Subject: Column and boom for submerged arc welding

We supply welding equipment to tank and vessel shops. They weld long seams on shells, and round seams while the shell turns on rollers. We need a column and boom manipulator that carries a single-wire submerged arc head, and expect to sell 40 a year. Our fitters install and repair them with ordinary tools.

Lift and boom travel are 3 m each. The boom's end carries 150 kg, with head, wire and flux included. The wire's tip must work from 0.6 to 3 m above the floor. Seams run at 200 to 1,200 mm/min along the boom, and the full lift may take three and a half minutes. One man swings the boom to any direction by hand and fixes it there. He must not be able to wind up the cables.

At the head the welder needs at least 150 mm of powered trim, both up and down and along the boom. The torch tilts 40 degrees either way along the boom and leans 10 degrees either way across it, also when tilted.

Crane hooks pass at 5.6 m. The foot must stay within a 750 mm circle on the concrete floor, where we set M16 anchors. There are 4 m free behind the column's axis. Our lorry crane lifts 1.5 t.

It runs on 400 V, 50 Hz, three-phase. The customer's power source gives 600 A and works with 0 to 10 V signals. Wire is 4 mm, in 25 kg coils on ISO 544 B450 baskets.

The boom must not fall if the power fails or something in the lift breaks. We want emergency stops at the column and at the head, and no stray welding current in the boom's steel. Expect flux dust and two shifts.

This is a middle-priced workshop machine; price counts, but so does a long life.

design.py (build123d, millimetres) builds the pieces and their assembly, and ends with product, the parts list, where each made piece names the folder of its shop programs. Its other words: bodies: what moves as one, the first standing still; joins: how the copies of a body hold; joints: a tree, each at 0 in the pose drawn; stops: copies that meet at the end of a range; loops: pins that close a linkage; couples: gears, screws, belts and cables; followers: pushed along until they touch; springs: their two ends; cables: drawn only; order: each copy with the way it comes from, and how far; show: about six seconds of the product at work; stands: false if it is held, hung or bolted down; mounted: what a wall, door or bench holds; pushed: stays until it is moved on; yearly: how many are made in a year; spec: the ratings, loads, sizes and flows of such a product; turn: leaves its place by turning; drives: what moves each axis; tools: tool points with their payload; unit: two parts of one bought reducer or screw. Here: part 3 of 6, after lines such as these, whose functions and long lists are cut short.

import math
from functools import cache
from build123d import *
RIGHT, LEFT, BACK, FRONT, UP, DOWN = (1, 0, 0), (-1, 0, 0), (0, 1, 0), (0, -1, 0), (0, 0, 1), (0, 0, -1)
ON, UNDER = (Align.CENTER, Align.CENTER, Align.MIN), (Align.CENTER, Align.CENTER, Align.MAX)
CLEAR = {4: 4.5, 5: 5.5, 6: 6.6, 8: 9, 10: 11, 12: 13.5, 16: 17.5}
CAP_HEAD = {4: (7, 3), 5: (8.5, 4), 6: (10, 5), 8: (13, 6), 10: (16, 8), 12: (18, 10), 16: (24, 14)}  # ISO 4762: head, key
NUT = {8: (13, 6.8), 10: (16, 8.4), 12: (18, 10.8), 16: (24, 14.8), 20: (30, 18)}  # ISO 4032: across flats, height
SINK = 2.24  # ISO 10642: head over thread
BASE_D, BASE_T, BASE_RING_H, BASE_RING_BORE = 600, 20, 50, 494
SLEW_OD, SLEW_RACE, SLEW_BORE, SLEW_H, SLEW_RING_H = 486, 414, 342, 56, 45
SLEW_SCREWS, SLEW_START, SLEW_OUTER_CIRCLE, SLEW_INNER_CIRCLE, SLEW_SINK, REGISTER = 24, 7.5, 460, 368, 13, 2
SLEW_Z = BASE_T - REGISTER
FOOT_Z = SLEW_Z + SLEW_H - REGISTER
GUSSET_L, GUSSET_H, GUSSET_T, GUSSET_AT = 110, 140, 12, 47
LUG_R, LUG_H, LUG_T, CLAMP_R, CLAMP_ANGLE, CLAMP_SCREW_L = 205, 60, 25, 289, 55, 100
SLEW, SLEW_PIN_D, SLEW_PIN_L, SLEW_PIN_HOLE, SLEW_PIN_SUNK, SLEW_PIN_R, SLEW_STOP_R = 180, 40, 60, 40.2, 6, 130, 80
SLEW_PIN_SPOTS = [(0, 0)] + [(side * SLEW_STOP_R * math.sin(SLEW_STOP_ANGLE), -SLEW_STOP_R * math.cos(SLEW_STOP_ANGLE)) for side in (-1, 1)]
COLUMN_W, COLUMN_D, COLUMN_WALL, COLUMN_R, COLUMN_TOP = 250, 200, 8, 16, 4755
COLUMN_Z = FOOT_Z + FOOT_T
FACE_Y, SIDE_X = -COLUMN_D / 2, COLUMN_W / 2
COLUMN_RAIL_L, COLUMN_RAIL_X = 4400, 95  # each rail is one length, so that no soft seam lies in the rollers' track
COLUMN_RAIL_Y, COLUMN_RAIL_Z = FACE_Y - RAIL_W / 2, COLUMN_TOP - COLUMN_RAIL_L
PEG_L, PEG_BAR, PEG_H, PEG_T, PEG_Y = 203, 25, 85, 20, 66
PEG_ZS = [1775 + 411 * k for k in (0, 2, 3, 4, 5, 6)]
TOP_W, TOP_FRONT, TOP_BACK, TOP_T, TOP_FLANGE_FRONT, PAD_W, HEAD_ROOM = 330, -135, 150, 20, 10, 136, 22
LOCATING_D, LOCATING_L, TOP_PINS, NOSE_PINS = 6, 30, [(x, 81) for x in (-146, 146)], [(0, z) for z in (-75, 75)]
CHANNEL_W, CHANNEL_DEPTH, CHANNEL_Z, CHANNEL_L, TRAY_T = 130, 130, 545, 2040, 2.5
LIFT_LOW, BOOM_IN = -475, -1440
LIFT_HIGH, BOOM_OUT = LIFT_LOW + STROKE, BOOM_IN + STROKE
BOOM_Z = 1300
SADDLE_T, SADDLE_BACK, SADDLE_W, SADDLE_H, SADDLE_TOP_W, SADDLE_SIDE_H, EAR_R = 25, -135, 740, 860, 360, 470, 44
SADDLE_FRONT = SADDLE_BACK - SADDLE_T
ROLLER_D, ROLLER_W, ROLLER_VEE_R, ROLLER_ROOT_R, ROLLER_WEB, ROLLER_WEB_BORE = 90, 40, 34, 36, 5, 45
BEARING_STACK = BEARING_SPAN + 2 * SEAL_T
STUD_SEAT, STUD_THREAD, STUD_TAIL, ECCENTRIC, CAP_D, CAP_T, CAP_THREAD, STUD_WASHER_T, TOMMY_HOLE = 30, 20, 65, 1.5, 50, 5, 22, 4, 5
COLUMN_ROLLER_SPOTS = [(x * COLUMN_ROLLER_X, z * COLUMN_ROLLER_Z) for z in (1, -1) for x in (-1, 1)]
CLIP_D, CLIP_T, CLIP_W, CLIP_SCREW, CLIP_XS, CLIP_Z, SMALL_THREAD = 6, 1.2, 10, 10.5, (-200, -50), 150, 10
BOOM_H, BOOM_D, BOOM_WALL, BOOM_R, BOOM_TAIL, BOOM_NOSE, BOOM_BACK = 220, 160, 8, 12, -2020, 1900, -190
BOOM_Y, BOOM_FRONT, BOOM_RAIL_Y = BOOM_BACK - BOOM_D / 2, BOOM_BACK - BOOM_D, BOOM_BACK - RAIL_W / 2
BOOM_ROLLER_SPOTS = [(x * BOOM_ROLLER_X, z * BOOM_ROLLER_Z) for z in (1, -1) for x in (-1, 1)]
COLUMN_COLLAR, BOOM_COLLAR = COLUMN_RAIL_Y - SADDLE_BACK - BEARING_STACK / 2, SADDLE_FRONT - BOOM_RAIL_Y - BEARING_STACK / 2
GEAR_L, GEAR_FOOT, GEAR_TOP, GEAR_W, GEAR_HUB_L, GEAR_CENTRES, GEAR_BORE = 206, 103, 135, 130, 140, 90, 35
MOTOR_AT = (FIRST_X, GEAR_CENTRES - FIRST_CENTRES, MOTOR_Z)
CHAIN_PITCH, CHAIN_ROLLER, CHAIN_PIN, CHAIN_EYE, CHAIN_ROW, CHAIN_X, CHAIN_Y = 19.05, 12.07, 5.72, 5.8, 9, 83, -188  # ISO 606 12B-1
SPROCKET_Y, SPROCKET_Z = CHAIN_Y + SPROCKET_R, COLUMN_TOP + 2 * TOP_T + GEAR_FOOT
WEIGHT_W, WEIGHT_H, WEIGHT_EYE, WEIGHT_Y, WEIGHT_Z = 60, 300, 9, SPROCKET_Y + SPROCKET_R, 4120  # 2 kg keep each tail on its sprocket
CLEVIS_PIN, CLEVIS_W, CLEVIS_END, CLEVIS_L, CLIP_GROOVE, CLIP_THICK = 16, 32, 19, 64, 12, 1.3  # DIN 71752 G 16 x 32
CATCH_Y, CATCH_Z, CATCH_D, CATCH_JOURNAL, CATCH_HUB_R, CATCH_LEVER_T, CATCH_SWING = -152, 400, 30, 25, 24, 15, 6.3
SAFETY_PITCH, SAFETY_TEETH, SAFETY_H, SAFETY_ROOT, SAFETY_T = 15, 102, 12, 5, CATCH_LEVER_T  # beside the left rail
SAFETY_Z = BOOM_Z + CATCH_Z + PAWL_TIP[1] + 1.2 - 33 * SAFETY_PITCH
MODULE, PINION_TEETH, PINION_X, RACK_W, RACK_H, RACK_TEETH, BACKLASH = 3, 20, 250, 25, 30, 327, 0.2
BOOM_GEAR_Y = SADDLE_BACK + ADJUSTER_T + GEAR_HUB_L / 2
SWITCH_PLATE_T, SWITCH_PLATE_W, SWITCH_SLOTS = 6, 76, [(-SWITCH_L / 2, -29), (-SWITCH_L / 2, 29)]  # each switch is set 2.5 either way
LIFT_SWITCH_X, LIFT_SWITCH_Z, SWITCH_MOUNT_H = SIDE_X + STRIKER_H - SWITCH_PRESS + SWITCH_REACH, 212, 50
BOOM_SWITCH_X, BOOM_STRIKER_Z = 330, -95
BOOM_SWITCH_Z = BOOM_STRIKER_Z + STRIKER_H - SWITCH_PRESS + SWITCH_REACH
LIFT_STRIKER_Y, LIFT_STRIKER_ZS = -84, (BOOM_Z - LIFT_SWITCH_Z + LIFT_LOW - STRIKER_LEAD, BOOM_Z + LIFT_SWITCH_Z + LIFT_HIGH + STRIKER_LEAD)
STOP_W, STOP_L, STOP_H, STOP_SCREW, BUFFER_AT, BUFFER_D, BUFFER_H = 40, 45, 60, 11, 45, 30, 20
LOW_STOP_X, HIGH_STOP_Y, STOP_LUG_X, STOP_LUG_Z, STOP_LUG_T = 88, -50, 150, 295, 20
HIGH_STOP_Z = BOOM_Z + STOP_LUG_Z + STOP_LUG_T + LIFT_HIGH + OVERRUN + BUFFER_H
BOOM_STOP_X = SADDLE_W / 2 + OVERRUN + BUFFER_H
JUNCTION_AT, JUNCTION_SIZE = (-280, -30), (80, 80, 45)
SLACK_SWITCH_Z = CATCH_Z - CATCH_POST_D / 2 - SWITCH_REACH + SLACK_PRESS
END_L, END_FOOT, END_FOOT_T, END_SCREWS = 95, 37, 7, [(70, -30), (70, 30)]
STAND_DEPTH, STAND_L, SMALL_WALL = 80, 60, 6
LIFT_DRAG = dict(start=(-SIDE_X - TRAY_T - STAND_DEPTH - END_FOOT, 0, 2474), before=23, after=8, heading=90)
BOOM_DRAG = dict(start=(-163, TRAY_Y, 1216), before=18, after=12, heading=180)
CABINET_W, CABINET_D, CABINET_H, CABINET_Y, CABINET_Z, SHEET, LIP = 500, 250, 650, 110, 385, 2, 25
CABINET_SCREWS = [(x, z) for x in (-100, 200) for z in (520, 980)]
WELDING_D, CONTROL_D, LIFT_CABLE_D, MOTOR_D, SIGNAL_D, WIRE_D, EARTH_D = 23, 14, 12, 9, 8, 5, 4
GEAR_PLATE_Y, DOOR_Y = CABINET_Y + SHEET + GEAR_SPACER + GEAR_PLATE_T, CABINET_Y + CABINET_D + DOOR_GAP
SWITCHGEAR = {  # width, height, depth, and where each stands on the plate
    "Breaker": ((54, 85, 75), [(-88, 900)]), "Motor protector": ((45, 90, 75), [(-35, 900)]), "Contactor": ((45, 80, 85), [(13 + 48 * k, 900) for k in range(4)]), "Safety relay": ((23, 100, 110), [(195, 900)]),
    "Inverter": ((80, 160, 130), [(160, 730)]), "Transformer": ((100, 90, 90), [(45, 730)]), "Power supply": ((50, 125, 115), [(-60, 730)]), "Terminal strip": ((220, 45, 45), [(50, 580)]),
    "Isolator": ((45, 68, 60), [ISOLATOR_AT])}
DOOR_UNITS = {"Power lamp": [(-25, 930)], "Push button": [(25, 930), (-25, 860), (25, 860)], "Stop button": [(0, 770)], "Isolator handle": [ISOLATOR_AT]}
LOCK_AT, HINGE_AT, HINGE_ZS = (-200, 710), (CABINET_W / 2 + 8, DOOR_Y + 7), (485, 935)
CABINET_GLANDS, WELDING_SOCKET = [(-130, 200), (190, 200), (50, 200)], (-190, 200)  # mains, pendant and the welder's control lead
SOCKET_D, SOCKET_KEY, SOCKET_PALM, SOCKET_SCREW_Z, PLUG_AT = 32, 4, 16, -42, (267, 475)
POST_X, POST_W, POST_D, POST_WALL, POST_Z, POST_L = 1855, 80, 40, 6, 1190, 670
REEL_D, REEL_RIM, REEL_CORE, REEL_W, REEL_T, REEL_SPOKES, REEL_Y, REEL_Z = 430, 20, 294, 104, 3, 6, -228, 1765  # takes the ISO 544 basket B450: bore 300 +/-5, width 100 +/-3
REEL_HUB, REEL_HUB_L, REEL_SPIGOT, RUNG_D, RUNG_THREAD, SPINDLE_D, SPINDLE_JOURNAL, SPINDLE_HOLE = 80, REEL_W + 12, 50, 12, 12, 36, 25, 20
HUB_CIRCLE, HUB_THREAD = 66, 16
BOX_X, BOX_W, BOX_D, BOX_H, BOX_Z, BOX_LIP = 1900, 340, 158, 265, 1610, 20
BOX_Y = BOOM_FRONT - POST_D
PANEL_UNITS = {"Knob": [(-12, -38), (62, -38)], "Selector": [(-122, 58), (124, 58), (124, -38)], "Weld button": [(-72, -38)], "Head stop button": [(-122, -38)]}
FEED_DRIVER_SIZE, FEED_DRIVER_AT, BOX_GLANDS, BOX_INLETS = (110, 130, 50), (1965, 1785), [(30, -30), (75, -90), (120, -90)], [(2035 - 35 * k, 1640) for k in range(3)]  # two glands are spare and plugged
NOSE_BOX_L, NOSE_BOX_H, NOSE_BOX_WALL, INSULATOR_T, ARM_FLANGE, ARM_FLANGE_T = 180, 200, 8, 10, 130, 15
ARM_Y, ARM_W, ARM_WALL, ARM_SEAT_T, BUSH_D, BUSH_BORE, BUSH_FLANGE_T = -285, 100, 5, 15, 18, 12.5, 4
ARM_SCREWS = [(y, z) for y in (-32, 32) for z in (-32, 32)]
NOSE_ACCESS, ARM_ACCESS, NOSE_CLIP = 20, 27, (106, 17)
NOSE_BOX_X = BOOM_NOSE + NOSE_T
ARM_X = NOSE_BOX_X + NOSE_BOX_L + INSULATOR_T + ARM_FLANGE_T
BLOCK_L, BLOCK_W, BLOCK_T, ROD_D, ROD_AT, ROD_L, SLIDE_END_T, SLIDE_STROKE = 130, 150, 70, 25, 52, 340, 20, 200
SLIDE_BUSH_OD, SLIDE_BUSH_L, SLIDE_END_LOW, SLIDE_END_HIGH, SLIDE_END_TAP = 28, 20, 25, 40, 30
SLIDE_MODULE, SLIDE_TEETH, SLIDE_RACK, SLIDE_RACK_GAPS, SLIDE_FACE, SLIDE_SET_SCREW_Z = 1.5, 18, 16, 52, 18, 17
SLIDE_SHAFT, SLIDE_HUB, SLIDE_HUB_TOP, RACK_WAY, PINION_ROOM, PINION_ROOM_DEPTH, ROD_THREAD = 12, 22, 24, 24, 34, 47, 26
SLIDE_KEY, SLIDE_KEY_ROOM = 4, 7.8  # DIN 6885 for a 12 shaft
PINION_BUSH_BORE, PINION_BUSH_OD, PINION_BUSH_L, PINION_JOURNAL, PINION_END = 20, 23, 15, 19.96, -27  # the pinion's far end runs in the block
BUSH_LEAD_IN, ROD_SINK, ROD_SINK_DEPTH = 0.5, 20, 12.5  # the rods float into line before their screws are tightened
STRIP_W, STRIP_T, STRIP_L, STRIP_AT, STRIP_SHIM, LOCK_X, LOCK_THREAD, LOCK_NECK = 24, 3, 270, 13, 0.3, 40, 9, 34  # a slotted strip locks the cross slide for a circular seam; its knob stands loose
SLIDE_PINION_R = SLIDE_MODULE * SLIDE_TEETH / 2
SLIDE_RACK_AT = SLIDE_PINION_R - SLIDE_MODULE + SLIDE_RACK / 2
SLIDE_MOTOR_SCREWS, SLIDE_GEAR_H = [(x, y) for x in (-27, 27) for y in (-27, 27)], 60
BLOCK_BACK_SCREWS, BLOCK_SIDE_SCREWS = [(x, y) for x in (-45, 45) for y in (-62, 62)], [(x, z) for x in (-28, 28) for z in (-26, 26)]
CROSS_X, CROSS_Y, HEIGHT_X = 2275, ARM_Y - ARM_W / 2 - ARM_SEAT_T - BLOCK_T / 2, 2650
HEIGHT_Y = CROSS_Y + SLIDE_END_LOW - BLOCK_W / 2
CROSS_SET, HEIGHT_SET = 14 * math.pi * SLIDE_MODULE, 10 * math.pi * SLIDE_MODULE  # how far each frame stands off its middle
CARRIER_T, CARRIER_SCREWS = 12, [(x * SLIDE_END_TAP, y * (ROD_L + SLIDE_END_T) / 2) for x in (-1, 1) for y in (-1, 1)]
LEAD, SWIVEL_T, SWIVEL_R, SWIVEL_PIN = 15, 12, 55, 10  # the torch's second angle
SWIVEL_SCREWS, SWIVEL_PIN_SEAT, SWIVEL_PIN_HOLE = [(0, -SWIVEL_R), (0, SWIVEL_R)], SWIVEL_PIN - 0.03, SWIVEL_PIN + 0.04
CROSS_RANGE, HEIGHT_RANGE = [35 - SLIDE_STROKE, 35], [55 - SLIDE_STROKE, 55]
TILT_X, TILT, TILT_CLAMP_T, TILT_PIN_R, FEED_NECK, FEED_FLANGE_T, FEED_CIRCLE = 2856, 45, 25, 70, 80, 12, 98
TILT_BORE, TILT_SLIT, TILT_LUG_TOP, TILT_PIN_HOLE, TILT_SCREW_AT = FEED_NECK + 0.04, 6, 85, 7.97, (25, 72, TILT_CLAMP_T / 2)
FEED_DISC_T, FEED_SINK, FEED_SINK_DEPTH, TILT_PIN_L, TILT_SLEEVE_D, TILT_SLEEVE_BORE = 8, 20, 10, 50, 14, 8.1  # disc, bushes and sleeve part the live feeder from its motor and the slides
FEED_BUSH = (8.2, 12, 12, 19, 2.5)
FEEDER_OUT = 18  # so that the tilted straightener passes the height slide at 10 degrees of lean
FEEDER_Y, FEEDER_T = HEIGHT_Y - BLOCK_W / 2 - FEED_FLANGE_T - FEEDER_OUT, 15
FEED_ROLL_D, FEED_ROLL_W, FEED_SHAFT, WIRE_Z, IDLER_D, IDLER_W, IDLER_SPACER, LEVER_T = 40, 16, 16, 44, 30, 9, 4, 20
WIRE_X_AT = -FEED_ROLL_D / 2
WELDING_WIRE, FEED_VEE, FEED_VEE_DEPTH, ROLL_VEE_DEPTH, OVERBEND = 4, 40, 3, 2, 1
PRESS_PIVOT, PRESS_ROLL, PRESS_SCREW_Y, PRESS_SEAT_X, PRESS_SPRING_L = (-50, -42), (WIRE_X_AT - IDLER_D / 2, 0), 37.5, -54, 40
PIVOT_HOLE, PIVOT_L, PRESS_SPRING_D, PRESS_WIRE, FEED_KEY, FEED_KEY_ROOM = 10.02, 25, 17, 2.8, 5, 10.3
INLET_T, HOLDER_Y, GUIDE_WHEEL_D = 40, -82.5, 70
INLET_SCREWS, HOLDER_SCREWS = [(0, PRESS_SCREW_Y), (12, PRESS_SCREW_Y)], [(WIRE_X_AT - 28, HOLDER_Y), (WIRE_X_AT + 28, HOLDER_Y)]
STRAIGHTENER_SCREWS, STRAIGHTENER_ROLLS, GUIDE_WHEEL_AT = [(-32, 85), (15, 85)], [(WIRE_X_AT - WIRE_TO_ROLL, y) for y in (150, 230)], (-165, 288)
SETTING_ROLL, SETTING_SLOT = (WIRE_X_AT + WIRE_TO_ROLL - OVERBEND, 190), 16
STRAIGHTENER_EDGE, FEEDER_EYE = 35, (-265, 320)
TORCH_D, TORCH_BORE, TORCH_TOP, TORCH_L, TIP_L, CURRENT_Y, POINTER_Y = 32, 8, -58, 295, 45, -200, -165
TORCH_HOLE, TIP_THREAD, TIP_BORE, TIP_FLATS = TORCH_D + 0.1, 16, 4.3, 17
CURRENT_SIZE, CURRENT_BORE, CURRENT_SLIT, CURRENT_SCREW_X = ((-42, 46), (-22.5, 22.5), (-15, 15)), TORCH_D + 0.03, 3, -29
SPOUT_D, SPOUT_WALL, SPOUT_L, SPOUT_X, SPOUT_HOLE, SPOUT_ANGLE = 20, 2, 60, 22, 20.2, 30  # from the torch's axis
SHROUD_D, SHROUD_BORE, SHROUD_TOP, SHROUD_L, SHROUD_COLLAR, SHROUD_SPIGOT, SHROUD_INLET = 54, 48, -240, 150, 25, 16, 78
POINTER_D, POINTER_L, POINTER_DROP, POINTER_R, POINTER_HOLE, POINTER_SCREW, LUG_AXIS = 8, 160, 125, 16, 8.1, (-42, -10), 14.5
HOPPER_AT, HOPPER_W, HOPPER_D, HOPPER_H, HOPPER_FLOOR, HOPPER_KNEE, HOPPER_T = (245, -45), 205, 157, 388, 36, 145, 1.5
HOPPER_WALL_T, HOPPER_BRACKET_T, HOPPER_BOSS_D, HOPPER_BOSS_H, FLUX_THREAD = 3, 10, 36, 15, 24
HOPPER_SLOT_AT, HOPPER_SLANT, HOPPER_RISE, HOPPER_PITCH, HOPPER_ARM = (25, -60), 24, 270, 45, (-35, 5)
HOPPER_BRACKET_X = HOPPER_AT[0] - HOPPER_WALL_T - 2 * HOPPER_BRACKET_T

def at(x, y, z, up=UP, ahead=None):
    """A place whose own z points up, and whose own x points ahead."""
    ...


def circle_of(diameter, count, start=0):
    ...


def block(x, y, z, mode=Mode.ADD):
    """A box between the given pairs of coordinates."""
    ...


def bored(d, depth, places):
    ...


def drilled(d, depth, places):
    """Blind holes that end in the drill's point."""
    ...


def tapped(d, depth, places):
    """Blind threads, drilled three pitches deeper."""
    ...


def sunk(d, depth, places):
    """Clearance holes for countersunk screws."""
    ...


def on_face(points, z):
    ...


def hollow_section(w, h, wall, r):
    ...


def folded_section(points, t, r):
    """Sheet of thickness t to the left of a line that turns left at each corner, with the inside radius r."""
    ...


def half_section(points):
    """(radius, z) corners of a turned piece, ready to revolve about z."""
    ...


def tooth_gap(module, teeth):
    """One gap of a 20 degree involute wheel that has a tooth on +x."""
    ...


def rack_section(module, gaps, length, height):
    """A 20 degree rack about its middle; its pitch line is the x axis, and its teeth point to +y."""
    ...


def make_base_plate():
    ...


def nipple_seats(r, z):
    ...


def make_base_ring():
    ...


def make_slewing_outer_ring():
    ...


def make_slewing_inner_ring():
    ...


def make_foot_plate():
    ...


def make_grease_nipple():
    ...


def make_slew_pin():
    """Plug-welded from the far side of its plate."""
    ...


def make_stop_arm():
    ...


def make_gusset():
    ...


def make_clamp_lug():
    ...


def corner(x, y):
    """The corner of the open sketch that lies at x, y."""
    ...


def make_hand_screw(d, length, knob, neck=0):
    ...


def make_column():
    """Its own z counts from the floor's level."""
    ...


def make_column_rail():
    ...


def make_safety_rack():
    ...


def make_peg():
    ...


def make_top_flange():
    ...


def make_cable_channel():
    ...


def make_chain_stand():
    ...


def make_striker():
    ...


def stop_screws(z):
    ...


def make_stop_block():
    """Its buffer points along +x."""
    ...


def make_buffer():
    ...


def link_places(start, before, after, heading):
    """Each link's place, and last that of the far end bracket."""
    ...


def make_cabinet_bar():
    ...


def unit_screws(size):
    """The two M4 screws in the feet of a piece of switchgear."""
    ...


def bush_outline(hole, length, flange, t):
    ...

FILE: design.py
def make_insulating_bush(bore, *sizes):
    outline = bush_outline(*sizes)
    with BuildPart() as bush:
        revolve(half_section([(bore / 2, outline[0][1]), *outline, (bore / 2, outline[-1][1])]), Axis.Z)
    return bush.part


def make_arm():
    with BuildPart() as arm:
        extrude(hollow_section(ARM_W, ARM_W, ARM_WALL, 2 * ARM_WALL), CROSS_X + BLOCK_L / 2 - ARM_X)
    return arm.part


def make_arm_seat():
    with BuildPart() as seat:
        with BuildSketch():
            RectangleRounded(BLOCK_L, BLOCK_W, 4)
        extrude(amount=ARM_SEAT_T)
        bored(CLEAR[8], ARM_SEAT_T, on_face(BLOCK_BACK_SCREWS, ARM_SEAT_T))
    return seat.part


def make_slide_block():
    with BuildPart() as slide:
        Box(BLOCK_L, BLOCK_W, BLOCK_T)
        bored(SLIDE_BUSH_OD, BLOCK_L, [at(BLOCK_L / 2, y, 0, RIGHT) for y in (-ROD_AT, ROD_AT)])
        bored(RACK_WAY, BLOCK_L, [at(BLOCK_L / 2, -SLIDE_RACK_AT, 0, RIGHT)])
        chamfer(slide.edges().filter_by(GeomType.CIRCLE).filter_by(lambda edge: abs(edge.radius - SLIDE_BUSH_OD / 2) < 0.01), BUSH_LEAD_IN)
        bored(PINION_ROOM, PINION_ROOM_DEPTH, [(0, 0, BLOCK_T / 2)])
        Hole(PINION_BUSH_OD / 2)
        tapped(6, LOCK_THREAD, [at(LOCK_X, BLOCK_W / 2, -STRIP_AT, BACK)])
        tapped(6, 14, on_face(SLIDE_MOTOR_SCREWS, BLOCK_T / 2))
        tapped(8, 14, [at(x, y, -BLOCK_T / 2, DOWN) for x, y in BLOCK_BACK_SCREWS])
        tapped(8, 16, [at(x, BLOCK_W / 2, z, BACK) for x, z in BLOCK_SIDE_SCREWS])
    return slide.part


@cache
def make_flanged_bush(bore, outside, length, flange):
    with BuildPart() as bush:
        Cylinder(outside / 2 + 0.02, length, align=UNDER)
        chamfer(bush.edges().group_by(Axis.Z)[0], 0.5)
        Cylinder(flange / 2, 1.5, align=ON)
        Hole(bore / 2 + 0.03)
    return bush.part


@cache
def make_slide_rod():
    with BuildPart() as rod:
        Cylinder(ROD_D / 2, ROD_L)
        chamfer(rod.edges().filter_by(GeomType.CIRCLE), 1)
        tapped(12, ROD_THREAD, [at(0, 0, ROD_L / 2), at(0, 0, -ROD_L / 2, DOWN)])
    return rod.part


@cache
def make_slide_end():
    with BuildPart() as end:
        with BuildSketch():
            with Locations((0, (SLIDE_END_HIGH - SLIDE_END_LOW) / 2)):
                RectangleRounded(BLOCK_W, SLIDE_END_HIGH + SLIDE_END_LOW, 3)
        extrude(amount=SLIDE_END_T)
        for d, depth in ((CLEAR[12], SLIDE_END_T), (ROD_SINK, ROD_SINK_DEPTH)):
            bored(d, depth, [(x, 0, SLIDE_END_T) for x in (-ROD_AT, ROD_AT)])
        tapped(6, LOCK_THREAD, [at(BLOCK_W / 2, -STRIP_AT, SLIDE_END_T / 2, RIGHT)])
        sunk(8, SLIDE_END_T, [(x, 0, SLIDE_END_T) for x in (-SLIDE_RACK_AT, SLIDE_RACK_AT)])  # one for each hand
        tapped(8, 16, [at(x, SLIDE_END_HIGH, SLIDE_END_T / 2, BACK) for x in (-SLIDE_END_TAP, SLIDE_END_TAP)])
    return end.part


def make_slide_rack():
    """Its pitch line is the x axis, and its teeth point to +y."""
    middle = SLIDE_MODULE - SLIDE_RACK / 2
    with BuildPart() as rack:
        extrude(rack_section(SLIDE_MODULE, SLIDE_RACK_GAPS, ROD_L, SLIDE_RACK), SLIDE_RACK / 2, both=True)
        tapped(8, 18, [at(side * ROD_L / 2, middle, 0, (side, 0, 0)) for side in (-1, 1)])
    return rack.part


def make_slide_pinion():
    with BuildPart() as pinion:
        with BuildSketch():
            Circle(SLIDE_PINION_R + SLIDE_MODULE)
            with PolarLocations(0, SLIDE_TEETH):
                add(tooth_gap(SLIDE_MODULE, SLIDE_TEETH), mode=Mode.SUBTRACT)
        extrude(amount=SLIDE_FACE / 2, both=True)
        Cylinder(SLIDE_HUB / 2, SLIDE_HUB_TOP, align=ON)
        Cylinder(PINION_JOURNAL / 2, -PINION_END, align=UNDER)
        chamfer(pinion.edges().group_by(Axis.Z)[0], 0.5)
        Hole(SLIDE_SHAFT / 2)
        block((0, SLIDE_KEY_ROOM), (-SLIDE_KEY / 2, SLIDE_KEY / 2), (PINION_END, SLIDE_HUB_TOP), Mode.SUBTRACT)
        bored(5, SLIDE_HUB / 2, [at(0, SLIDE_HUB / 2, SLIDE_SET_SCREW_Z, BACK)])
    return pinion.part


def make_slide_gearmotor():
    with BuildPart() as motor:
        Box(70, 70, SLIDE_GEAR_H, align=ON)
        fillet(motor.edges().filter_by(Axis.Z), 7)
        bored(SLIDE_SHAFT + 0.1, SLIDE_GEAR_H - 8, [at(0, 0, 0, DOWN)])
        bored(CLEAR[6], SLIDE_GEAR_H, on_face(SLIDE_MOTOR_SCREWS, SLIDE_GEAR_H))
    return motor.part


def make_slide_motor_can():
    with BuildPart() as can:
        with Locations(at(35, 4, SLIDE_GEAR_H / 2 + 2, RIGHT)):
            Cylinder(30, 100, align=ON)
        fillet(can.edges().sort_by(Axis.X)[-1], 4)
    return can.part


def make_slide_motor_shaft():
    with BuildPart() as shaft:
        with Locations((0, 0, SLIDE_GEAR_H - 8.1)):
            Cylinder(SLIDE_SHAFT / 2, SLIDE_GEAR_H - 8.1 + BLOCK_T / 2 + SLIDE_FACE / 2, align=UNDER)
        block((-6, 6), (5, 6), (-60, -6), Mode.SUBTRACT)  # flat for the set screw
        block((3.5, SLIDE_KEY_ROOM - 0.3), (-SLIDE_KEY / 2, SLIDE_KEY / 2), (-42, -17))  # key
    return shaft.part


def make_link_plate():
    """Welded to the cross slide's end; its origin lies behind the height slide's block."""
    with BuildPart() as plate:
        block((CROSS_X + CROSS_SET + ROD_L / 2 - HEIGHT_X, BLOCK_T / 2), (-BLOCK_L / 2, BLOCK_L / 2), (0, CARRIER_T))
        bored(CLEAR[8], CARRIER_T, [(z, x, CARRIER_T) for x, z in BLOCK_SIDE_SCREWS])
    return plate.part


def make_lock_strip():
    """Its origin lies on its screw in the cross slide's far end."""
    knob = LOCK_X - CROSS_SET - (ROD_L + SLIDE_END_T) / 2
    with BuildPart() as strip:
        with BuildSketch():
            with Locations((SLIDE_END_T / 2 - STRIP_L / 2, 0)):
                RectangleRounded(STRIP_L, STRIP_W, 4)
            with Locations((knob - sum(CROSS_RANGE) / 2, 0)):
                SlotCenterToCenter(SLIDE_STROKE + 10, 7, mode=Mode.SUBTRACT)
            Circle(CLEAR[6] / 2, mode=Mode.SUBTRACT)
        extrude(amount=STRIP_T)
    return strip.part


def make_carrier_plate():
    with BuildPart() as plate:
        with BuildSketch():
            RectangleRounded(BLOCK_W, ROD_L + 2 * SLIDE_END_T, 4)
        extrude(amount=CARRIER_T)
        bored(CLEAR[8], CARRIER_T, on_face(CARRIER_SCREWS, CARRIER_T))
        bored(SWIVEL_PIN_SEAT, CARRIER_T, [(0, -HEIGHT_SET, CARRIER_T)])
        bored(10, CARRIER_T, [(x, y - HEIGHT_SET, CARRIER_T) for x, y in SWIVEL_SCREWS])
    return plate.part


def make_swivel_plate():
    """Turns on its pin until the screws meet the ends of its slots."""
    half = LEAD - math.degrees((CLEAR[10] - 10) / 2 / SWIVEL_R)
    with BuildPart() as plate:
        with BuildSketch():
            RectangleRounded(BLOCK_W + 2 * FEEDER_OUT, BLOCK_W, 12)  # wide enough to seat the tilt clamp
            for middle in (90, 270):
                SlotArc(Edge.make_circle(SWIVEL_R, start_angle=middle - half, end_angle=middle + half), CLEAR[10], mode=Mode.SUBTRACT)
        extrude(amount=SWIVEL_T)
        Hole(SWIVEL_PIN_HOLE / 2)
    return plate.part


def make_tilt_clamp():
    foot, ring = HEIGHT_X + SLIDE_END_HIGH + CARRIER_T + SWIVEL_T - TILT_X, FEED_NECK / 2 + 20
    with BuildPart() as clamp:
        with BuildSketch():
            Circle(ring)
            with Locations((foot / 2, 0)):
                Rectangle(-foot, 84)
            with Locations((0, TILT_LUG_TOP - 20)):
                Rectangle(2 * TILT_SCREW_AT[0], 40)
            for side in (-1, 1):  # ears that stop the feeder's pin
                with Locations(Rot(0, 0, side * TILT) * Pos(side * (10 + TILT_SLEEVE_D / 2), 7 - TILT_PIN_R)):
                    Rectangle(20, 30)
            with Locations((0, HOPPER_ARM[0])):  # carries the hopper
                Rectangle(HOPPER_BRACKET_X, HOPPER_ARM[1] - HOPPER_ARM[0], align=Align.MIN)
            with Locations((0, ring)):
                Rectangle(TILT_SLIT, 60, mode=Mode.SUBTRACT)
        extrude(amount=TILT_CLAMP_T)
        Hole(TILT_BORE / 2)
        x, y, z = TILT_SCREW_AT
        bored(CLEAR[10], x, [at(x, y, z, RIGHT)])
        bored(10, x, [at(-x, y, z, LEFT)])
    return clamp.part


# ---- Feeder, torch and hopper
# The 4 mm wire runs from the reel through two ceramic eyes and over the guide wheel, through straightener, inlet guide and rolls into the torch; it is left out

def make_feed_motor():
    with BuildPart() as motor:
        groove = -FEED_FLANGE_T - TILT_CLAMP_T - 0.1
        r = FEED_NECK / 2
        revolve(half_section([(0, 0), (58, 0), (58, -FEED_FLANGE_T), (r, -FEED_FLANGE_T), (r, groove), (r - 1.75, groove), (r - 1.75, groove - 2.6), (r, groove - 2.6), (r, -110), (r - 2, -112), (r - 2, -226), (r - 6, -230), (0, -230)]), Axis.Z)
        bored(FEED_SHAFT + 0.1, 60, [(0, 0, 0)])
        bored(8, FEED_FLANGE_T, on_face(circle_of(FEED_CIRCLE, 4, 45), 0))
    return motor.part


def make_feed_shaft():
    end = WIRE_Z + FEED_ROLL_W / 2
    with BuildPart() as shaft:
        with Locations((0, 0, end - 0.5)):
            Cylinder(FEED_SHAFT / 2, end + FEED_DISC_T + 59.4, align=UNDER)
        with Locations((0, 0, 0.5 - FEED_DISC_T)):
            Cylinder(11, end + FEED_DISC_T - FEED_ROLL_W - 0.5, align=ON)
        block((5, FEED_SHAFT / 2 + 2), (-FEED_KEY / 2, FEED_KEY / 2), (end - FEED_ROLL_W + 1, end - 2))  # key
        bored(6, 14, [(0, 0, end - 0.5)])
    return shaft.part


def make_feeder_plate():
    with BuildPart() as plate:
        with BuildSketch():
            Polygon((-95, -60), (-70, -108), (115, -108), (160, -45), (160, 110), (-70, 110), (-95, 60), align=None)
            fillet(vertices(), 10)
            Circle(12, mode=Mode.SUBTRACT)
        extrude(amount=FEEDER_T)
        for d, depth in ((FEED_BUSH[1], FEEDER_T), (FEED_SINK, FEED_SINK_DEPTH)):
            bored(d, depth, on_face(circle_of(FEED_CIRCLE, 4, 45), FEEDER_T))
        bored(CLEAR[8], FEEDER_T, on_face(HOLDER_SCREWS, FEEDER_T))
        bored(8, FEEDER_T, on_face(STRAIGHTENER_SCREWS + [PRESS_PIVOT], FEEDER_T))
        bored(TILT_PIN_HOLE, FEEDER_T, [(0, -TILT_PIN_R, FEEDER_T)])
        bored(6, FEEDER_T, on_face(INLET_SCREWS, FEEDER_T))
    return plate.part


def make_feeder_insulator():
    with BuildPart() as disc:
        Cylinder(62, FEED_DISC_T, align=UNDER)
        Hole(12)
        bored(FEED_BUSH[1] + 0.2, FEED_DISC_T, on_face(circle_of(FEED_CIRCLE, 4, 45), 0))
    return disc.part


def make_tilt_sleeve():
    with BuildPart() as sleeve:
        Cylinder(TILT_SLEEVE_D / 2, TILT_PIN_L - FEEDER_T, align=UNDER)
        Hole(TILT_SLEEVE_BORE / 2)
    return sleeve.part

def feed_roll_outline():
    r, w = FEED_ROLL_D / 2, FEED_ROLL_W / 2
    flank = math.radians(FEED_VEE / 2)
    mouth = WELDING_WIRE / 2 / math.cos(flank)  # the wire wedges in the vee, with its centre on the rim
    root = mouth - FEED_VEE_DEPTH * math.tan(flank)
    return [(r - 0.5, -w), (r, 0.5 - w), (r, -mouth), (r - FEED_VEE_DEPTH, -root), (r - FEED_VEE_DEPTH, root), (r, mouth), (r, w - 0.5), (r - 0.5, w)]


def make_feed_roll():
    with BuildPart() as roll:
        revolve(half_section([(FEED_SHAFT / 2 + 0.01, -FEED_ROLL_W / 2), *feed_roll_outline(), (FEED_SHAFT / 2 + 0.01, FEED_ROLL_W / 2)]), Axis.Z)
        block((0, FEED_KEY_ROOM), (-FEED_KEY / 2, FEED_KEY / 2), (-FEED_ROLL_W, FEED_ROLL_W), Mode.SUBTRACT)
    return roll.part


def make_pressure_arm():
    with BuildPart() as arm:
        with BuildSketch():
            Polygon((-62, -54), (-38, -54), (-22, -10), (-22, 10), (-36, 22), (-36, 52), (PRESS_SEAT_X, 52), (PRESS_SEAT_X, 22), (-62, -20), align=None)
            fillet(vertices(), 3)
        extrude(amount=LEVER_T)
        bored(PIVOT_HOLE, LEVER_T, [(*PRESS_PIVOT, LEVER_T)])
        bored(10, LEVER_T, [(*PRESS_ROLL, LEVER_T)])
        bored(CLEAR[10], 18, [at(PRESS_SEAT_X, PRESS_SCREW_Y, LEVER_T / 2, LEFT)])
    return arm.part


def make_pressure_spring():
    with BuildPart() as spring:
        Cylinder(PRESS_SPRING_D / 2, PRESS_SPRING_L, align=ON)
        Hole(PRESS_SPRING_D / 2 - PRESS_WIRE)
    return spring.part


def make_inlet_guide():
    with BuildPart() as guide:
        block((-30, 20), (PRESS_SCREW_Y - 12.5, PRESS_SCREW_Y + 12.5), (0, INLET_T))
        bored(CLEAR[6], INLET_T, on_face(INLET_SCREWS, INLET_T))
        sunk(5, 25, [at(WIRE_X_AT, PRESS_SCREW_Y + 12.5, WIRE_Z - FEEDER_T, BACK)])  # the wire's way, with a lead-in
        tapped(8, 18, [at(-30, PRESS_SCREW_Y, LEVER_T / 2, LEFT)])
    return guide.part


def make_straightener():
    (x, y), (eye_x, eye_y), top = GUIDE_WHEEL_AT, FEEDER_EYE, GUIDE_WHEEL_AT[1] + 22
    with BuildPart() as plate:
        with BuildSketch():
            Polygon((-52, 62), (STRAIGHTENER_EDGE, 62), (STRAIGHTENER_EDGE, 275), (-30, 275), (-50, top), (x - 20, top), (eye_x - 16, eye_y + 20), (eye_x - 16, eye_y - 12), (x - 20, y - 22), (-70, y - 32), (-52, 240),
                    align=None)
            fillet(vertices(), 10)
            with Locations(SETTING_ROLL):  # a hand screw pushes the middle roll in until the wire runs straight
                SlotOverall(SETTING_SLOT, CLEAR[10], mode=Mode.SUBTRACT)
        extrude(amount=LEVER_T)
        bored(CLEAR[8], LEVER_T, on_face(STRAIGHTENER_SCREWS + [FEEDER_EYE], LEVER_T))
        bored(8, STRAIGHTENER_EDGE - SETTING_ROLL[0], [at(STRAIGHTENER_EDGE, SETTING_ROLL[1], LEVER_T / 2, RIGHT)])
        bored(10, LEVER_T, on_face(STRAIGHTENER_ROLLS + [GUIDE_WHEEL_AT], LEVER_T))
    return plate.part


@cache
def make_idler_inner_ring():
    with BuildPart() as ring:
        Cylinder(8.2, IDLER_W, align=ON)
        Hole(5)
    return ring.part


@cache
def make_idler(d=IDLER_D, vee=0, bore=16.5):
    """The outer ring of a sealed ball bearing 6200, or a grooved roll on its bearing's outer ring."""
    with BuildPart() as idler:
        groove = [(d / 2, IDLER_W / 2 - vee), (d / 2 - vee, IDLER_W / 2), (d / 2, IDLER_W / 2 + vee)] if vee else []
        revolve(half_section([(bore / 2, 0), (d / 2, 0), *groove, (d / 2, IDLER_W), (bore / 2, IDLER_W)]), Axis.Z)
    return idler.part


def make_torch_holder():
    with BuildPart() as holder:
        block((-38, 38), (-22.5, 22.5), (0, 55))
        bored(TORCH_HOLE, 45, [at(0, 22.5, WIRE_Z - FEEDER_T, BACK)])
        tapped(8, 18, [at(x - WIRE_X_AT, 0, 0, DOWN) for x, _ in HOLDER_SCREWS])
        bored(8, 20, [(0, 0, 55)])
    return holder.part


def make_contact_tube():
    with BuildPart() as tube:
        Cylinder(TORCH_D / 2, TORCH_L, align=UNDER)
        chamfer(tube.edges().filter_by(GeomType.CIRCLE), 1)
        Hole(TORCH_BORE / 2)
        tapped(12, TIP_THREAD + 4, [at(0, 0, -TORCH_L, DOWN)])
    return tube.part


def tip_outline():
    """Nose, body, relief and M12 shank."""
    return [(5, -TIP_L), (10, -20), (10, 0), (4.7, 0), (4.7, 3.5), (6, 3.5), (6, TIP_THREAD - 1.2), (4.8, TIP_THREAD)]


def make_contact_tip():
    lead_in = (TORCH_BORE - TIP_BORE) / 2 / math.tan(math.radians(30))
    with BuildPart() as tip:
        revolve(half_section([(TIP_BORE / 2, -TIP_L), *tip_outline(), (TORCH_BORE / 2, TIP_THREAD), (TIP_BORE / 2, TIP_THREAD - lead_in)]), Axis.Z)
        for side in (-1, 1):  # flats for the spanner
            block((-10, 10), sorted((side * TIP_FLATS / 2, side * 11)), (-TIP_L, -4), Mode.SUBTRACT)
    return tip.part


def spout_seat():
    return Pos(SPOUT_X, 0, -SHROUD_INLET) * Rot(0, SPOUT_ANGLE, 0)


def shroud_screws():
    return [at(0, side * SHROUD_D / 2, -SHROUD_COLLAR - SHROUD_SPIGOT / 2, (0, side, 0)) for side in (-1, 1)]


def collar_outline():
    spigot, end = SHROUD_BORE / 2 - 0.15, -SHROUD_COLLAR - SHROUD_SPIGOT
    return [(spigot - 1, end), (spigot, end + 1), (spigot, -SHROUD_COLLAR), (SHROUD_D / 2, -SHROUD_COLLAR)]


def make_shroud_collar():
    """Insulates the shroud from the contact tube."""
    outline = collar_outline()
    with BuildPart() as collar:
        revolve(half_section([(TORCH_HOLE / 2, outline[0][1]), *outline, (SHROUD_D / 2, 0), (TORCH_HOLE / 2, 0)]), Axis.Z)
        bored(8, SHROUD_D / 2, [at(0, -SHROUD_D / 2, -SHROUD_COLLAR / 2, FRONT)])
        bored(4, SHROUD_D / 2, shroud_screws())
    return collar.part


def make_flux_shroud():
    with BuildPart() as shroud:
        with Locations((0, 0, -SHROUD_COLLAR)):
            Cylinder(SHROUD_D / 2, SHROUD_L - SHROUD_COLLAR, align=UNDER)
        bored(SHROUD_BORE, SHROUD_L, [(0, 0, 0)])
        bored(CLEAR[4], SHROUD_D / 2, shroud_screws())
        bored(SPOUT_HOLE, 52, [spout_seat() * Pos(0, 0, 30)])
    return shroud.part


def make_flux_spout():
    with BuildPart() as spout:
        with Locations((0, 0, SPOUT_L)):
            Cylinder(SPOUT_D / 2, SPOUT_L + SPOUT_D, align=UNDER)
        Hole(SPOUT_D / 2 - SPOUT_WALL)
        split(bisect_by=Plane((0, 0, 0), z_dir=Vector(RIGHT).rotate(Axis.Y, -SPOUT_ANGLE)))
    return spout.part


def make_current_clamp():
    """Its bore is upright; a screw across the slit draws it shut all round the tube, and the cable's lug lies on its right end."""
    (left, right), (front, back), height = CURRENT_SIZE
    with BuildPart() as clamp:
        block(*CURRENT_SIZE)
        Hole(CURRENT_BORE / 2)
        block((left, 0), (-CURRENT_SLIT / 2, CURRENT_SLIT / 2), height, Mode.SUBTRACT)
        bored(CLEAR[10], -front, [at(CURRENT_SCREW_X, front, 0, FRONT)])
        bored(10, back, [at(CURRENT_SCREW_X, back, 0, BACK)])
        tapped(10, 18, [at(right, 0, 0, RIGHT)])
    return clamp.part


def make_pointer_holder():
    """Insulates the pointer from the contact tube. For a fillet the pointer is swung forward, off the work."""
    with BuildPart() as holder:
        block((-52, 28), (-25, 25), (-12.5, 12.5))
        Hole(TORCH_HOLE / 2)
        bored(8, 16, [at(28, 0, 0, RIGHT)])
        drilled(POINTER_HOLE, 22, [at(-52, POINTER_SCREW[1], 0, LEFT)])
        bored(5, 12.5, [(*POINTER_SCREW, 12.5)])
    return holder.part


@cache
def make_cable_lug():
    with BuildPart() as lug:
        block((-13, 28), (-15, 15), (0, 5))
        with Locations(at(24, 0, LUG_AXIS, RIGHT)):
            Cylinder(14, 36, align=ON)
        bored(WELDING_D, 30, [at(60, 0, LUG_AXIS, RIGHT)])  # crimped on the bare conductor; as wide as the sheath
        Hole(5.25)
    return lug.part


def make_pointer():
    with BuildPart() as pointer:
        with BuildLine(Plane.XZ):
            FilletPolyline((0, 0), (-POINTER_L, 0), (-POINTER_L, -POINTER_DROP), radius=POINTER_R)
        with BuildSketch(Plane.YZ):
            Circle(POINTER_D / 2)
        sweep()
    return pointer.part


def hopper_outline():
    return [(0, HOPPER_H), (0, HOPPER_FLOOR), (HOPPER_FLOOR, 0), (HOPPER_W, HOPPER_KNEE), (HOPPER_W, HOPPER_H)]


def hopper_outlet():
    """The middle of its floor, which leans toward the torch."""
    return at(HOPPER_FLOOR / 2, HOPPER_FLOOR / 2, 0, (1, 1, 0), (1, -1, 0))


def make_hopper_wrap():
    with BuildPart() as wrap:
        extrude(folded_section(hopper_outline()[1:], HOPPER_T, HOPPER_T), HOPPER_D / 2, both=True)
        bored(FLUX_THREAD, 2 * HOPPER_T, [hopper_outlet() * Pos(0, 0, 1.5 * HOPPER_T)])
    return wrap.part


def make_hopper_wall():
    with BuildPart() as wall:
        block((-HOPPER_D / 2 - HOPPER_T, HOPPER_D / 2 + HOPPER_T), (HOPPER_FLOOR - HOPPER_WALL_T, HOPPER_H), (0, HOPPER_WALL_T))
    return wall.part


def make_hopper_side():
    with BuildPart() as side:
        with BuildSketch():
            Polygon(*hopper_outline(), align=None)
            fillet([corner(HOPPER_FLOOR, 0), corner(HOPPER_W, HOPPER_KNEE)], 2 * HOPPER_T)
        extrude(amount=HOPPER_T)
    return side.part


def make_hopper_rim():
    with BuildPart() as rim:
        with BuildSketch():
            RectangleRounded(HOPPER_W + 50, HOPPER_D + 50, 12)
            RectangleRounded(HOPPER_W - 12, HOPPER_D - 10, 8, mode=Mode.SUBTRACT)
        extrude(amount=HOPPER_T)
    return rim.part


def make_hopper_boss():
    with BuildPart() as boss:
        Cylinder(HOPPER_BOSS_D / 2, HOPPER_BOSS_H, align=UNDER)
        Hole(FLUX_THREAD / 2)
    return boss.part


def make_hopper_pad():
    """Its two threads lie along x."""
    with BuildPart() as pad:
        with BuildSketch():
            with Locations((HOPPER_PITCH / 2, 0)):
                SlotCenterToCenter(HOPPER_PITCH, 30)
        extrude(amount=HOPPER_BRACKET_T)
        bored(8, HOPPER_BRACKET_T, [(x, 0, HOPPER_BRACKET_T) for x in (0, HOPPER_PITCH)])
    return pad.part


def make_hopper_bracket():
    """Seen from the feeder: x forward and y up from the tilt axis."""
    (y, x), length, front = HOPPER_SLOT_AT, HOPPER_PITCH + HOPPER_RISE, -FEED_DISC_T - FEED_FLANGE_T
    slot = Pos(x, y) * Rot(0, 0, 90 - HOPPER_SLANT) * Pos(length / 2, 0)
    with BuildPart() as bracket:
        with BuildSketch():
            with Locations(slot):
                SlotCenterToCenter(length, 40)
            Polygon((x - 18, y), (x, HOPPER_ARM[0]), (front, HOPPER_ARM[0]), (front, y + 90), align=None)
            with Locations(slot):
                SlotOverall(length + 8, CLEAR[8], mode=Mode.SUBTRACT)
        extrude(amount=HOPPER_BRACKET_T)
    return bracket.part


def make_valve_body():
    """Screws in along +z; the spindle leaves toward -y."""
    with BuildPart() as body:
        Cylinder(FLUX_THREAD / 2, 12, align=ON)
        Box(34, 34, 50, align=UNDER)
        Cylinder(10, 72, align=UNDER)
        Hole(8)
        bored(26.1, 30, [at(0, -17, -25, FRONT)])
    return body.part


def make_valve_plug():
    """Shut, with its lever across the flow."""
    with BuildPart() as plug:
        with Locations(at(0, 12.9, -25, FRONT)):
            Cylinder(13, 34, align=ON)
        bored(16, 26, [at(13, 0, -25, RIGHT)])
        block((-8, 90), (-25, -21), (-32, -18))
    return plug.part


# ---- Screws, nuts and washers; every screw and set screw but the hand knobs, the setting screw, the current joints and the clamps of lead and tilt is fitted with medium thread lock

def socket(across, depth, z):
    with Locations((0, 0, z - depth)):
        add(Solid.extrude(Face(Wire.make_polygon([(x, y, 0) for x, y in circle_of(across / math.cos(math.pi / 6), 6)])), (0, 0, depth)), mode=Mode.SUBTRACT)


@cache
def make_cap_screw(d, length):
    with BuildPart() as screw:
        Cylinder(d / 2, length, align=UNDER)
        Cylinder(CAP_HEAD[d][0] / 2, d, align=ON)
        socket(CAP_HEAD[d][1], d / 2, d)
    return screw.part


def make_hex_screw(d, length):
    with BuildPart() as screw:
        Cylinder(d / 2, length, align=UNDER)
        with BuildSketch():
            RegularPolygon(NUT[d][0] / 2, 6, major_radius=False)
        extrude(amount=0.64 * d)
    return screw.part


@cache
def make_locating_pin():
    with BuildPart() as pin:
        Cylinder(LOCATING_D / 2, LOCATING_L, align=ON)
        chamfer(pin.edges().filter_by(GeomType.CIRCLE), 0.6)
        Hole(0.3 * LOCATING_D)
        block((-0.35, 0.35), (0, LOCATING_D), (0, LOCATING_L), Mode.SUBTRACT)
    return pin.part


@cache
def make_button_screw(d, length):
    with BuildPart() as screw:
        head = {4: 7.6, 6: 10.5, 8: 14}[d]
        revolve(half_section([(0, -length), (d / 2, -length), (d / 2, 0), (head / 2, 0), (head / 2, 0.1 * d), (0.4 * d, 0.55 * d), (0, 0.55 * d)]), Axis.Z)
        socket(0.6 * d, 0.35 * d, 0.55 * d)
    return screw.part


@cache
def make_sunk_screw(d, length):
    with BuildPart() as screw:
        revolve(half_section([(0, -length), (d / 2, -length), (d / 2, (1 - SINK) * d / 2), (SINK * d / 2, 0), (0, 0)]), Axis.Z)
        socket(0.625 * d, 0.4 * d, 0)
    return screw.part


@cache
def make_set_screw(d, length):
    with BuildPart() as screw:
        revolve(half_section([(0, -length), (0.35 * d, -length), (d / 2, 0.15 * d - length), (d / 2, 0), (0, 0)]), Axis.Z)
        socket(d / 2, 0.4 * d, 0)
    return screw.part


def make_shoulder_screw():
    with BuildPart() as screw:
        Cylinder(8, 7, align=ON)
        Cylinder(4.98, PIVOT_L, align=UNDER)
        Cylinder(4, PIVOT_L + 13, align=UNDER)
        socket(5, 4, 7)
    return screw.part


@cache
def make_nut(d, collar=0):
    across, height = NUT[d]
    with BuildPart() as nut:
        with BuildSketch():
            RegularPolygon(across / 2, 6, major_radius=False)
        extrude(amount=height)
        Cylinder(across / 2 - 1, height + collar, align=ON)
        Hole(d / 2)
    return nut.part


@cache
def make_washer(bore, outside, t):
    with BuildPart() as washer:
        Cylinder(outside / 2, t, align=ON)
        if bore:
            Hole(bore / 2)
    return washer.part


def make_circlip():
    with BuildPart() as clip:
        add(make_washer(FEED_NECK - 3.5, FEED_NECK + 10, 2.5))
        block((0, FEED_NECK), (-4, 4), (0, 2.5), Mode.SUBTRACT)
    return clip.part


# ---- Where things stand

SIDES = (-1, 1)
OVER = Rot(180, 0, 0)
SADDLE_FACE, SADDLE_REAR = at(0, SADDLE_FRONT, BOOM_Z, FRONT), at(0, SADDLE_BACK, BOOM_Z, FRONT)
CLAMPS = [Rot(0, 0, CLAMP_ANGLE + 90 * k) for k in range(4)]
COLUMN_STOPS = [at(side * LOW_STOP_X, FACE_Y, COLUMN_RAIL_Z, FRONT, UP) for side in SIDES] + [at(SIDE_X, HIGH_STOP_Y, HIGH_STOP_Z, RIGHT, DOWN)]
BOOM_STOPS = [at(-BOOM_STOP_X - BOOM_OUT, BOOM_BACK, BOOM_Z, BACK, RIGHT), at(BOOM_STOP_X - BOOM_IN, BOOM_BACK, BOOM_Z, BACK, LEFT)]
LIFT_GEAR, BOOM_GEAR = at(0, SPROCKET_Y, SPROCKET_Z, RIGHT), at(PINION_X, BOOM_GEAR_Y, BOOM_Z, FRONT)
WORM, MOTOR = at(0, GEAR_CENTRES, 0, RIGHT), Pos(MOTOR_AT)
SPROCKETS = [LIFT_GEAR * hand * Pos(0, 0, CHAIN_X) for hand in (OVER, Pos())]
WEIGHTS, CLEVISES = [Pos(side * CHAIN_X, WEIGHT_Y, WEIGHT_Z) for side in SIDES], [Pos(side * CHAIN_X, CHAIN_Y, BOOM_Z + CATCH_Z) for side in SIDES]
CLEVIS_PINS = [clevis * at(-side * CLEVIS_W / 2, 0, 0, (-side, 0, 0)) for clevis, side in zip(CLEVISES, SIDES)]
COLUMN_STUDS = [at(x, SADDLE_BACK, BOOM_Z + z, BACK, UP) for x, z in COLUMN_ROLLER_SPOTS]
BOOM_STUDS = [at(x, SADDLE_FRONT, BOOM_Z + z, FRONT, LEFT) for x, z in BOOM_ROLLER_SPOTS]
ROLLERS = [stud * Pos(0, 0, collar + BEARING_STACK / 2) for studs, collar in ((COLUMN_STUDS, COLUMN_COLLAR), (BOOM_STUDS, BOOM_COLLAR)) for stud in studs]
BEARINGS = [roller * hand * Pos(0, 0, ROLLER_WEB / 2) for hand in (OVER, Pos()) for roller in ROLLERS]
STUD_TAILS = [stud * at(ECCENTRIC, 0, -SADDLE_T, DOWN) for stud in COLUMN_STUDS + BOOM_STUDS]
CATCH = at(0, CATCH_Y, BOOM_Z + CATCH_Z, RIGHT)
SWITCHES = [at(LIFT_SWITCH_X, SADDLE_BACK + SWITCH_MOUNT_H + SWITCH_PLATE_T, BOOM_Z + side * LIFT_SWITCH_Z, BACK, LEFT) for side in SIDES]
SWITCHES += [at(side * BOOM_SWITCH_X, SADDLE_FRONT - SWITCH_PLATE_T, BOOM_Z + BOOM_SWITCH_Z, FRONT, DOWN) for side in SIDES]
JUNCTION = at(JUNCTION_AT[0], SADDLE_BACK, BOOM_Z + JUNCTION_AT[1], BACK)
SLACK_SWITCH = at(0, SADDLE_BACK, BOOM_Z + SLACK_SWITCH_Z, BACK, UP)
CLIPS = [at(x, SADDLE_BACK, BOOM_Z + CLIP_Z, BACK, DOWN) for x in CLIP_XS] + [at(NOSE_BOX_X + NOSE_CLIP[0], BOOM_FRONT, BOOM_Z + NOSE_CLIP[1], FRONT)]
*LIFT_LINKS, LIFT_DRAG_END = link_places(**LIFT_DRAG)
*BOOM_LINKS, BOOM_DRAG_END = link_places(**BOOM_DRAG)
DRAG_ROOTS, DRAG_ENDS = [Location(drag["start"], (0, drag["heading"], 0)) for drag in (LIFT_DRAG, BOOM_DRAG)], [LIFT_DRAG_END, BOOM_DRAG_END]
SWITCHGEAR_SCREWS = [(x + dx, z + dz) for size, spots in SWITCHGEAR.values() for x, z in spots for dx, dz in unit_screws(size)]
LOCK = at(LOCK_AT[0], DOOR_Y + SHEET, LOCK_AT[1], BACK, UP)
PENDANT = at(CABINET_W / 2, CABINET_Y + CABINET_D / 2, CABINET_Z + CABINET_H / 2, RIGHT)
EARTHS = [at(-SIDE_X, 76, 840, LEFT), at(CABINET_W / 2 - SHEET, 160, 450, LEFT), at(150, DOOR_Y, 450, FRONT)]  # column, cabinet and door
SITE_EARTH = at(-SIDE_X, 52, 372, LEFT)  # for the workshop's own earth bond
SOCKET, PLUG = at(*WELDING_SOCKET, CABINET_Z - SHEET, DOWN), at(-CABINET_W / 2, *PLUG_AT, LEFT)
SOCKET_LUG = SOCKET * at(SOCKET_PALM / 2, 0, SOCKET_SCREW_Z, RIGHT, DOWN)
BOX, PANEL = at(BOX_X, BOX_Y, BOX_Z, UP, LEFT), at(BOX_X, BOX_Y - BOX_D, BOX_Z + BOX_H / 2, FRONT)
FEED_DRIVER = at(FEED_DRIVER_AT[0], BOX_Y - SHEET, FEED_DRIVER_AT[1], FRONT)
GLANDS = [at(x, y, CABINET_Z - SHEET, DOWN) for x, y in CABINET_GLANDS] + [at(BOX_X + x, BOX_Y + y, BOX_Z - SHEET, DOWN) for x, y in BOX_GLANDS] + [at(x, BOX_Y, z, BACK) for x, z in BOX_INLETS]
REEL, RUNG_SPOTS, HUB_SPOTS = at(POST_X, REEL_Y, REEL_Z, BACK), circle_of(REEL_CORE - RUNG_D, REEL_SPOKES, 15), circle_of(HUB_CIRCLE, 3, 15)
REEL_FLANGES = [REEL * Rot(0, turn, 0) * Rot(0, 0, turn / 6) * Pos(0, 0, REEL_W / 2) for turn in (180, 0)]
BUSHES = [at(NOSE_BOX_X + NOSE_BOX_L - NOSE_BOX_WALL, ARM_Y + y, BOOM_Z + z, LEFT) for y, z in ARM_SCREWS]
SLIDES = [at(CROSS_X, CROSS_Y, BOOM_Z, FRONT), at(HEIGHT_X, HEIGHT_Y, BOOM_Z, LEFT, UP)]
FRAMES = [slide * Pos(offset, 0) for slide, offset in zip(SLIDES, (CROSS_SET, HEIGHT_SET))]
FRAME_ENDS = [frame * at(side * ROD_L / 2, 0, 0, (side, 0, 0), (0, side * hand, 0)) for frame, hand in zip(FRAMES, (1, -1)) for side in SIDES]
SLIDE_MOTORS = [slide * Pos(0, 0, BLOCK_T / 2) * Rot(0, 0, turn) for slide, turn in zip(SLIDES, (-90, 0))]
LINK_PLATE_AT = at(HEIGHT_X, HEIGHT_Y + BLOCK_W / 2, BOOM_Z, BACK)
STRIP = FRAMES[0] * at((ROD_L + SLIDE_END_T) / 2, BLOCK_W / 2, -STRIP_AT, BACK)
CARRIER = at(HEIGHT_X + SLIDE_END_HIGH, HEIGHT_Y, BOOM_Z + HEIGHT_SET, RIGHT)
SWIVEL = CARRIER * Pos(0, -HEIGHT_SET, CARRIER_T)
FEEDER = at(TILT_X, FEEDER_Y, BOOM_Z, FRONT)
FEEDER_FACE, FEED_MOTOR = FEEDER * Pos(0, 0, FEEDER_T), FEEDER * Pos(0, 0, -FEED_DISC_T)
TILT_CLAMP = FEED_MOTOR * Pos(0, 0, -FEED_FLANGE_T - TILT_CLAMP_T)
IDLERS = [FEEDER_FACE * Pos(x, y, LEVER_T + IDLER_SPACER) for x, y in [PRESS_ROLL, GUIDE_WHEEL_AT, *STRAIGHTENER_ROLLS, SETTING_ROLL]]
PRESS_SEAT = FEEDER_FACE * at(PRESS_SEAT_X, PRESS_SCREW_Y, LEVER_T / 2, LEFT)
TORCH = Pos(TILT_X + WIRE_X_AT, FEEDER_Y - WIRE_Z, BOOM_Z)
TIP, SHROUD, CURRENT = TORCH * Pos(0, 0, TORCH_TOP - TORCH_L), TORCH * Pos(0, 0, SHROUD_TOP), TORCH * Pos(0, 0, CURRENT_Y)
SPOUT, CABLE_LUG = SHROUD * spout_seat(), CURRENT * at(CURRENT_SIZE[0][1], 0, 0, RIGHT)
POINTER_HOLDER = TORCH * Pos(0, 0, POINTER_Y)
POINTER = POINTER_HOLDER * Pos(POINTER_SCREW[0] + 12, POINTER_SCREW[1])
HOPPER, HOPPER_BRACKET = FEEDER * Pos(*HOPPER_AT), FEEDER * at(HOPPER_BRACKET_X + HOPPER_BRACKET_T, 0, 0, LEFT, UP)
HOPPER_SLOT = HOPPER_BRACKET * Pos(*HOPPER_SLOT_AT[::-1]) * Rot(0, 0, 90 - HOPPER_SLANT)
HOPPER_OUTLET = HOPPER * hopper_outlet()
VALVE = HOPPER_OUTLET * Pos(0, 0, -HOPPER_BOSS_H)


def spots(frame, points, z=0, way=UP):
    """Places at the given points of a frame, z above its plane."""
    return [frame * at(x, y, z, way) for x, y in points]


def on_gear_plate(name):
    return [at(x, GEAR_PLATE_Y, z, BACK) for x, z in SWITCHGEAR[name][1]]


def on_door(*names):
    return [at(x, DOOR_Y + SHEET, z, BACK) for name in names for x, z in DOOR_UNITS[name]]


def on_panel(*names):
    return [place for name in names for place in spots(PANEL, PANEL_UNITS[name], SHEET)]


if __name__ == "__main__":
    assembly = Compound(children=[
        Pos() * make_base_plate(),  # Base plate-1
        Pos(0, 0, BASE_T) * make_base_ring(),  # Base ring-1
        Pos(0, 0, SLEW_Z) * make_slewing_outer_ring(),  # Slewing outer ring-1
        Pos(0, 0, SLEW_Z) * make_slewing_inner_ring(),  # Slewing inner ring-1
        *[Pos(x, y, SLEW_Z + SLEW_RING_H - SLEW_SINK) * make_cap_screw(12, 45) for x, y in circle_of(SLEW_OUTER_CIRCLE, SLEW_SCREWS)],  # Base screw
        Pos(0, 0, FOOT_Z) * make_foot_plate(),  # Foot plate-1
        *[Pos(x, y, COLUMN_Z) * make_cap_screw(12, 45) for x, y in circle_of(SLEW_INNER_CIRCLE, SLEW_SCREWS, SLEW_START)],  # Foot screw
        *[seat * make_grease_nipple() for seat in nipple_seats(SLEW_OD / 2, SLEW_Z + SLEW_H / 2)],  # Grease nipple
        *[place * make_slew_pin() for place in spots(Pos(), SLEW_PIN_SPOTS, SLEW_PIN_SUNK) + [at(0, SLEW_PIN_R, COLUMN_Z - SLEW_PIN_SUNK, DOWN)]],  # Slew pin
        Pos(0, 0, BASE_T) * make_stop_arm(),  # Stop arm-1
        Pos() * make_column(),  # Column-1
        *[Rot(0, 0, 90 * k) * at((SIDE_X, -FACE_Y)[k % 2], side * GUSSET_AT + GUSSET_T / 2, COLUMN_Z, FRONT) * make_gusset() for k in range(4) for side in SIDES],  # Gusset
        *[turn * at(LUG_R, LUG_T / 2, COLUMN_Z, FRONT) * make_clamp_lug() for turn in CLAMPS],  # Clamp lug
        *[turn * Pos(CLAMP_R, 0, BASE_T + BASE_RING_H + CLAMP_SCREW_L) * make_hand_screw(16, CLAMP_SCREW_L, 63) for turn in CLAMPS],  # Clamp screw
        *[at(side * COLUMN_RAIL_X, COLUMN_RAIL_Y, COLUMN_RAIL_Z, (side, 0, 0), UP) * make_column_rail() for side in SIDES],  # Column rail
        *[at(SAFETY_T / 2 - CHAIN_X, FACE_Y, SAFETY_Z + k * SAFETY_TEETH * SAFETY_PITCH, LEFT, FRONT) * make_safety_rack() for k in range(2)],  # Safety rack
        *[at(-SIDE_X, PEG_Y + PEG_T, z, FRONT) * make_peg() for z in PEG_ZS],  # Peg
        *[at(SIDE_X, LIFT_STRIKER_Y, z, BACK, UP) * make_striker() for z in LIFT_STRIKER_ZS],  # Lift striker

        *[at(0, CABINET_Y, z, FRONT) * make_cabinet_bar() for _, z in CABINET_SCREWS[:2]],  # Cabinet bar
        Pos(0, 0, COLUMN_TOP - TOP_T) * make_top_flange(),  # Top flange-1
        *[stop * make_stop_block() for stop in COLUMN_STOPS + BOOM_STOPS],  # Stop block
        *[stop * at(0, 0, BUFFER_AT, RIGHT) * make_buffer() for stop in COLUMN_STOPS + BOOM_STOPS],  # Buffer
        *[stop * screw * make_cap_screw(8, 70) for stop in COLUMN_STOPS + BOOM_STOPS for screw in stop_screws(STOP_H)],  # Stop screw
        Pos(-SIDE_X, 0, CHANNEL_Z) * make_cable_channel(),  # Cable channel-1
        DRAG_ROOTS[0] * at(-END_SCREWS[0][0] - STAND_L / 2, 0, END_FOOT + STAND_DEPTH / 2, RIGHT, UP) * make_chain_stand(),  # Chain stand-1
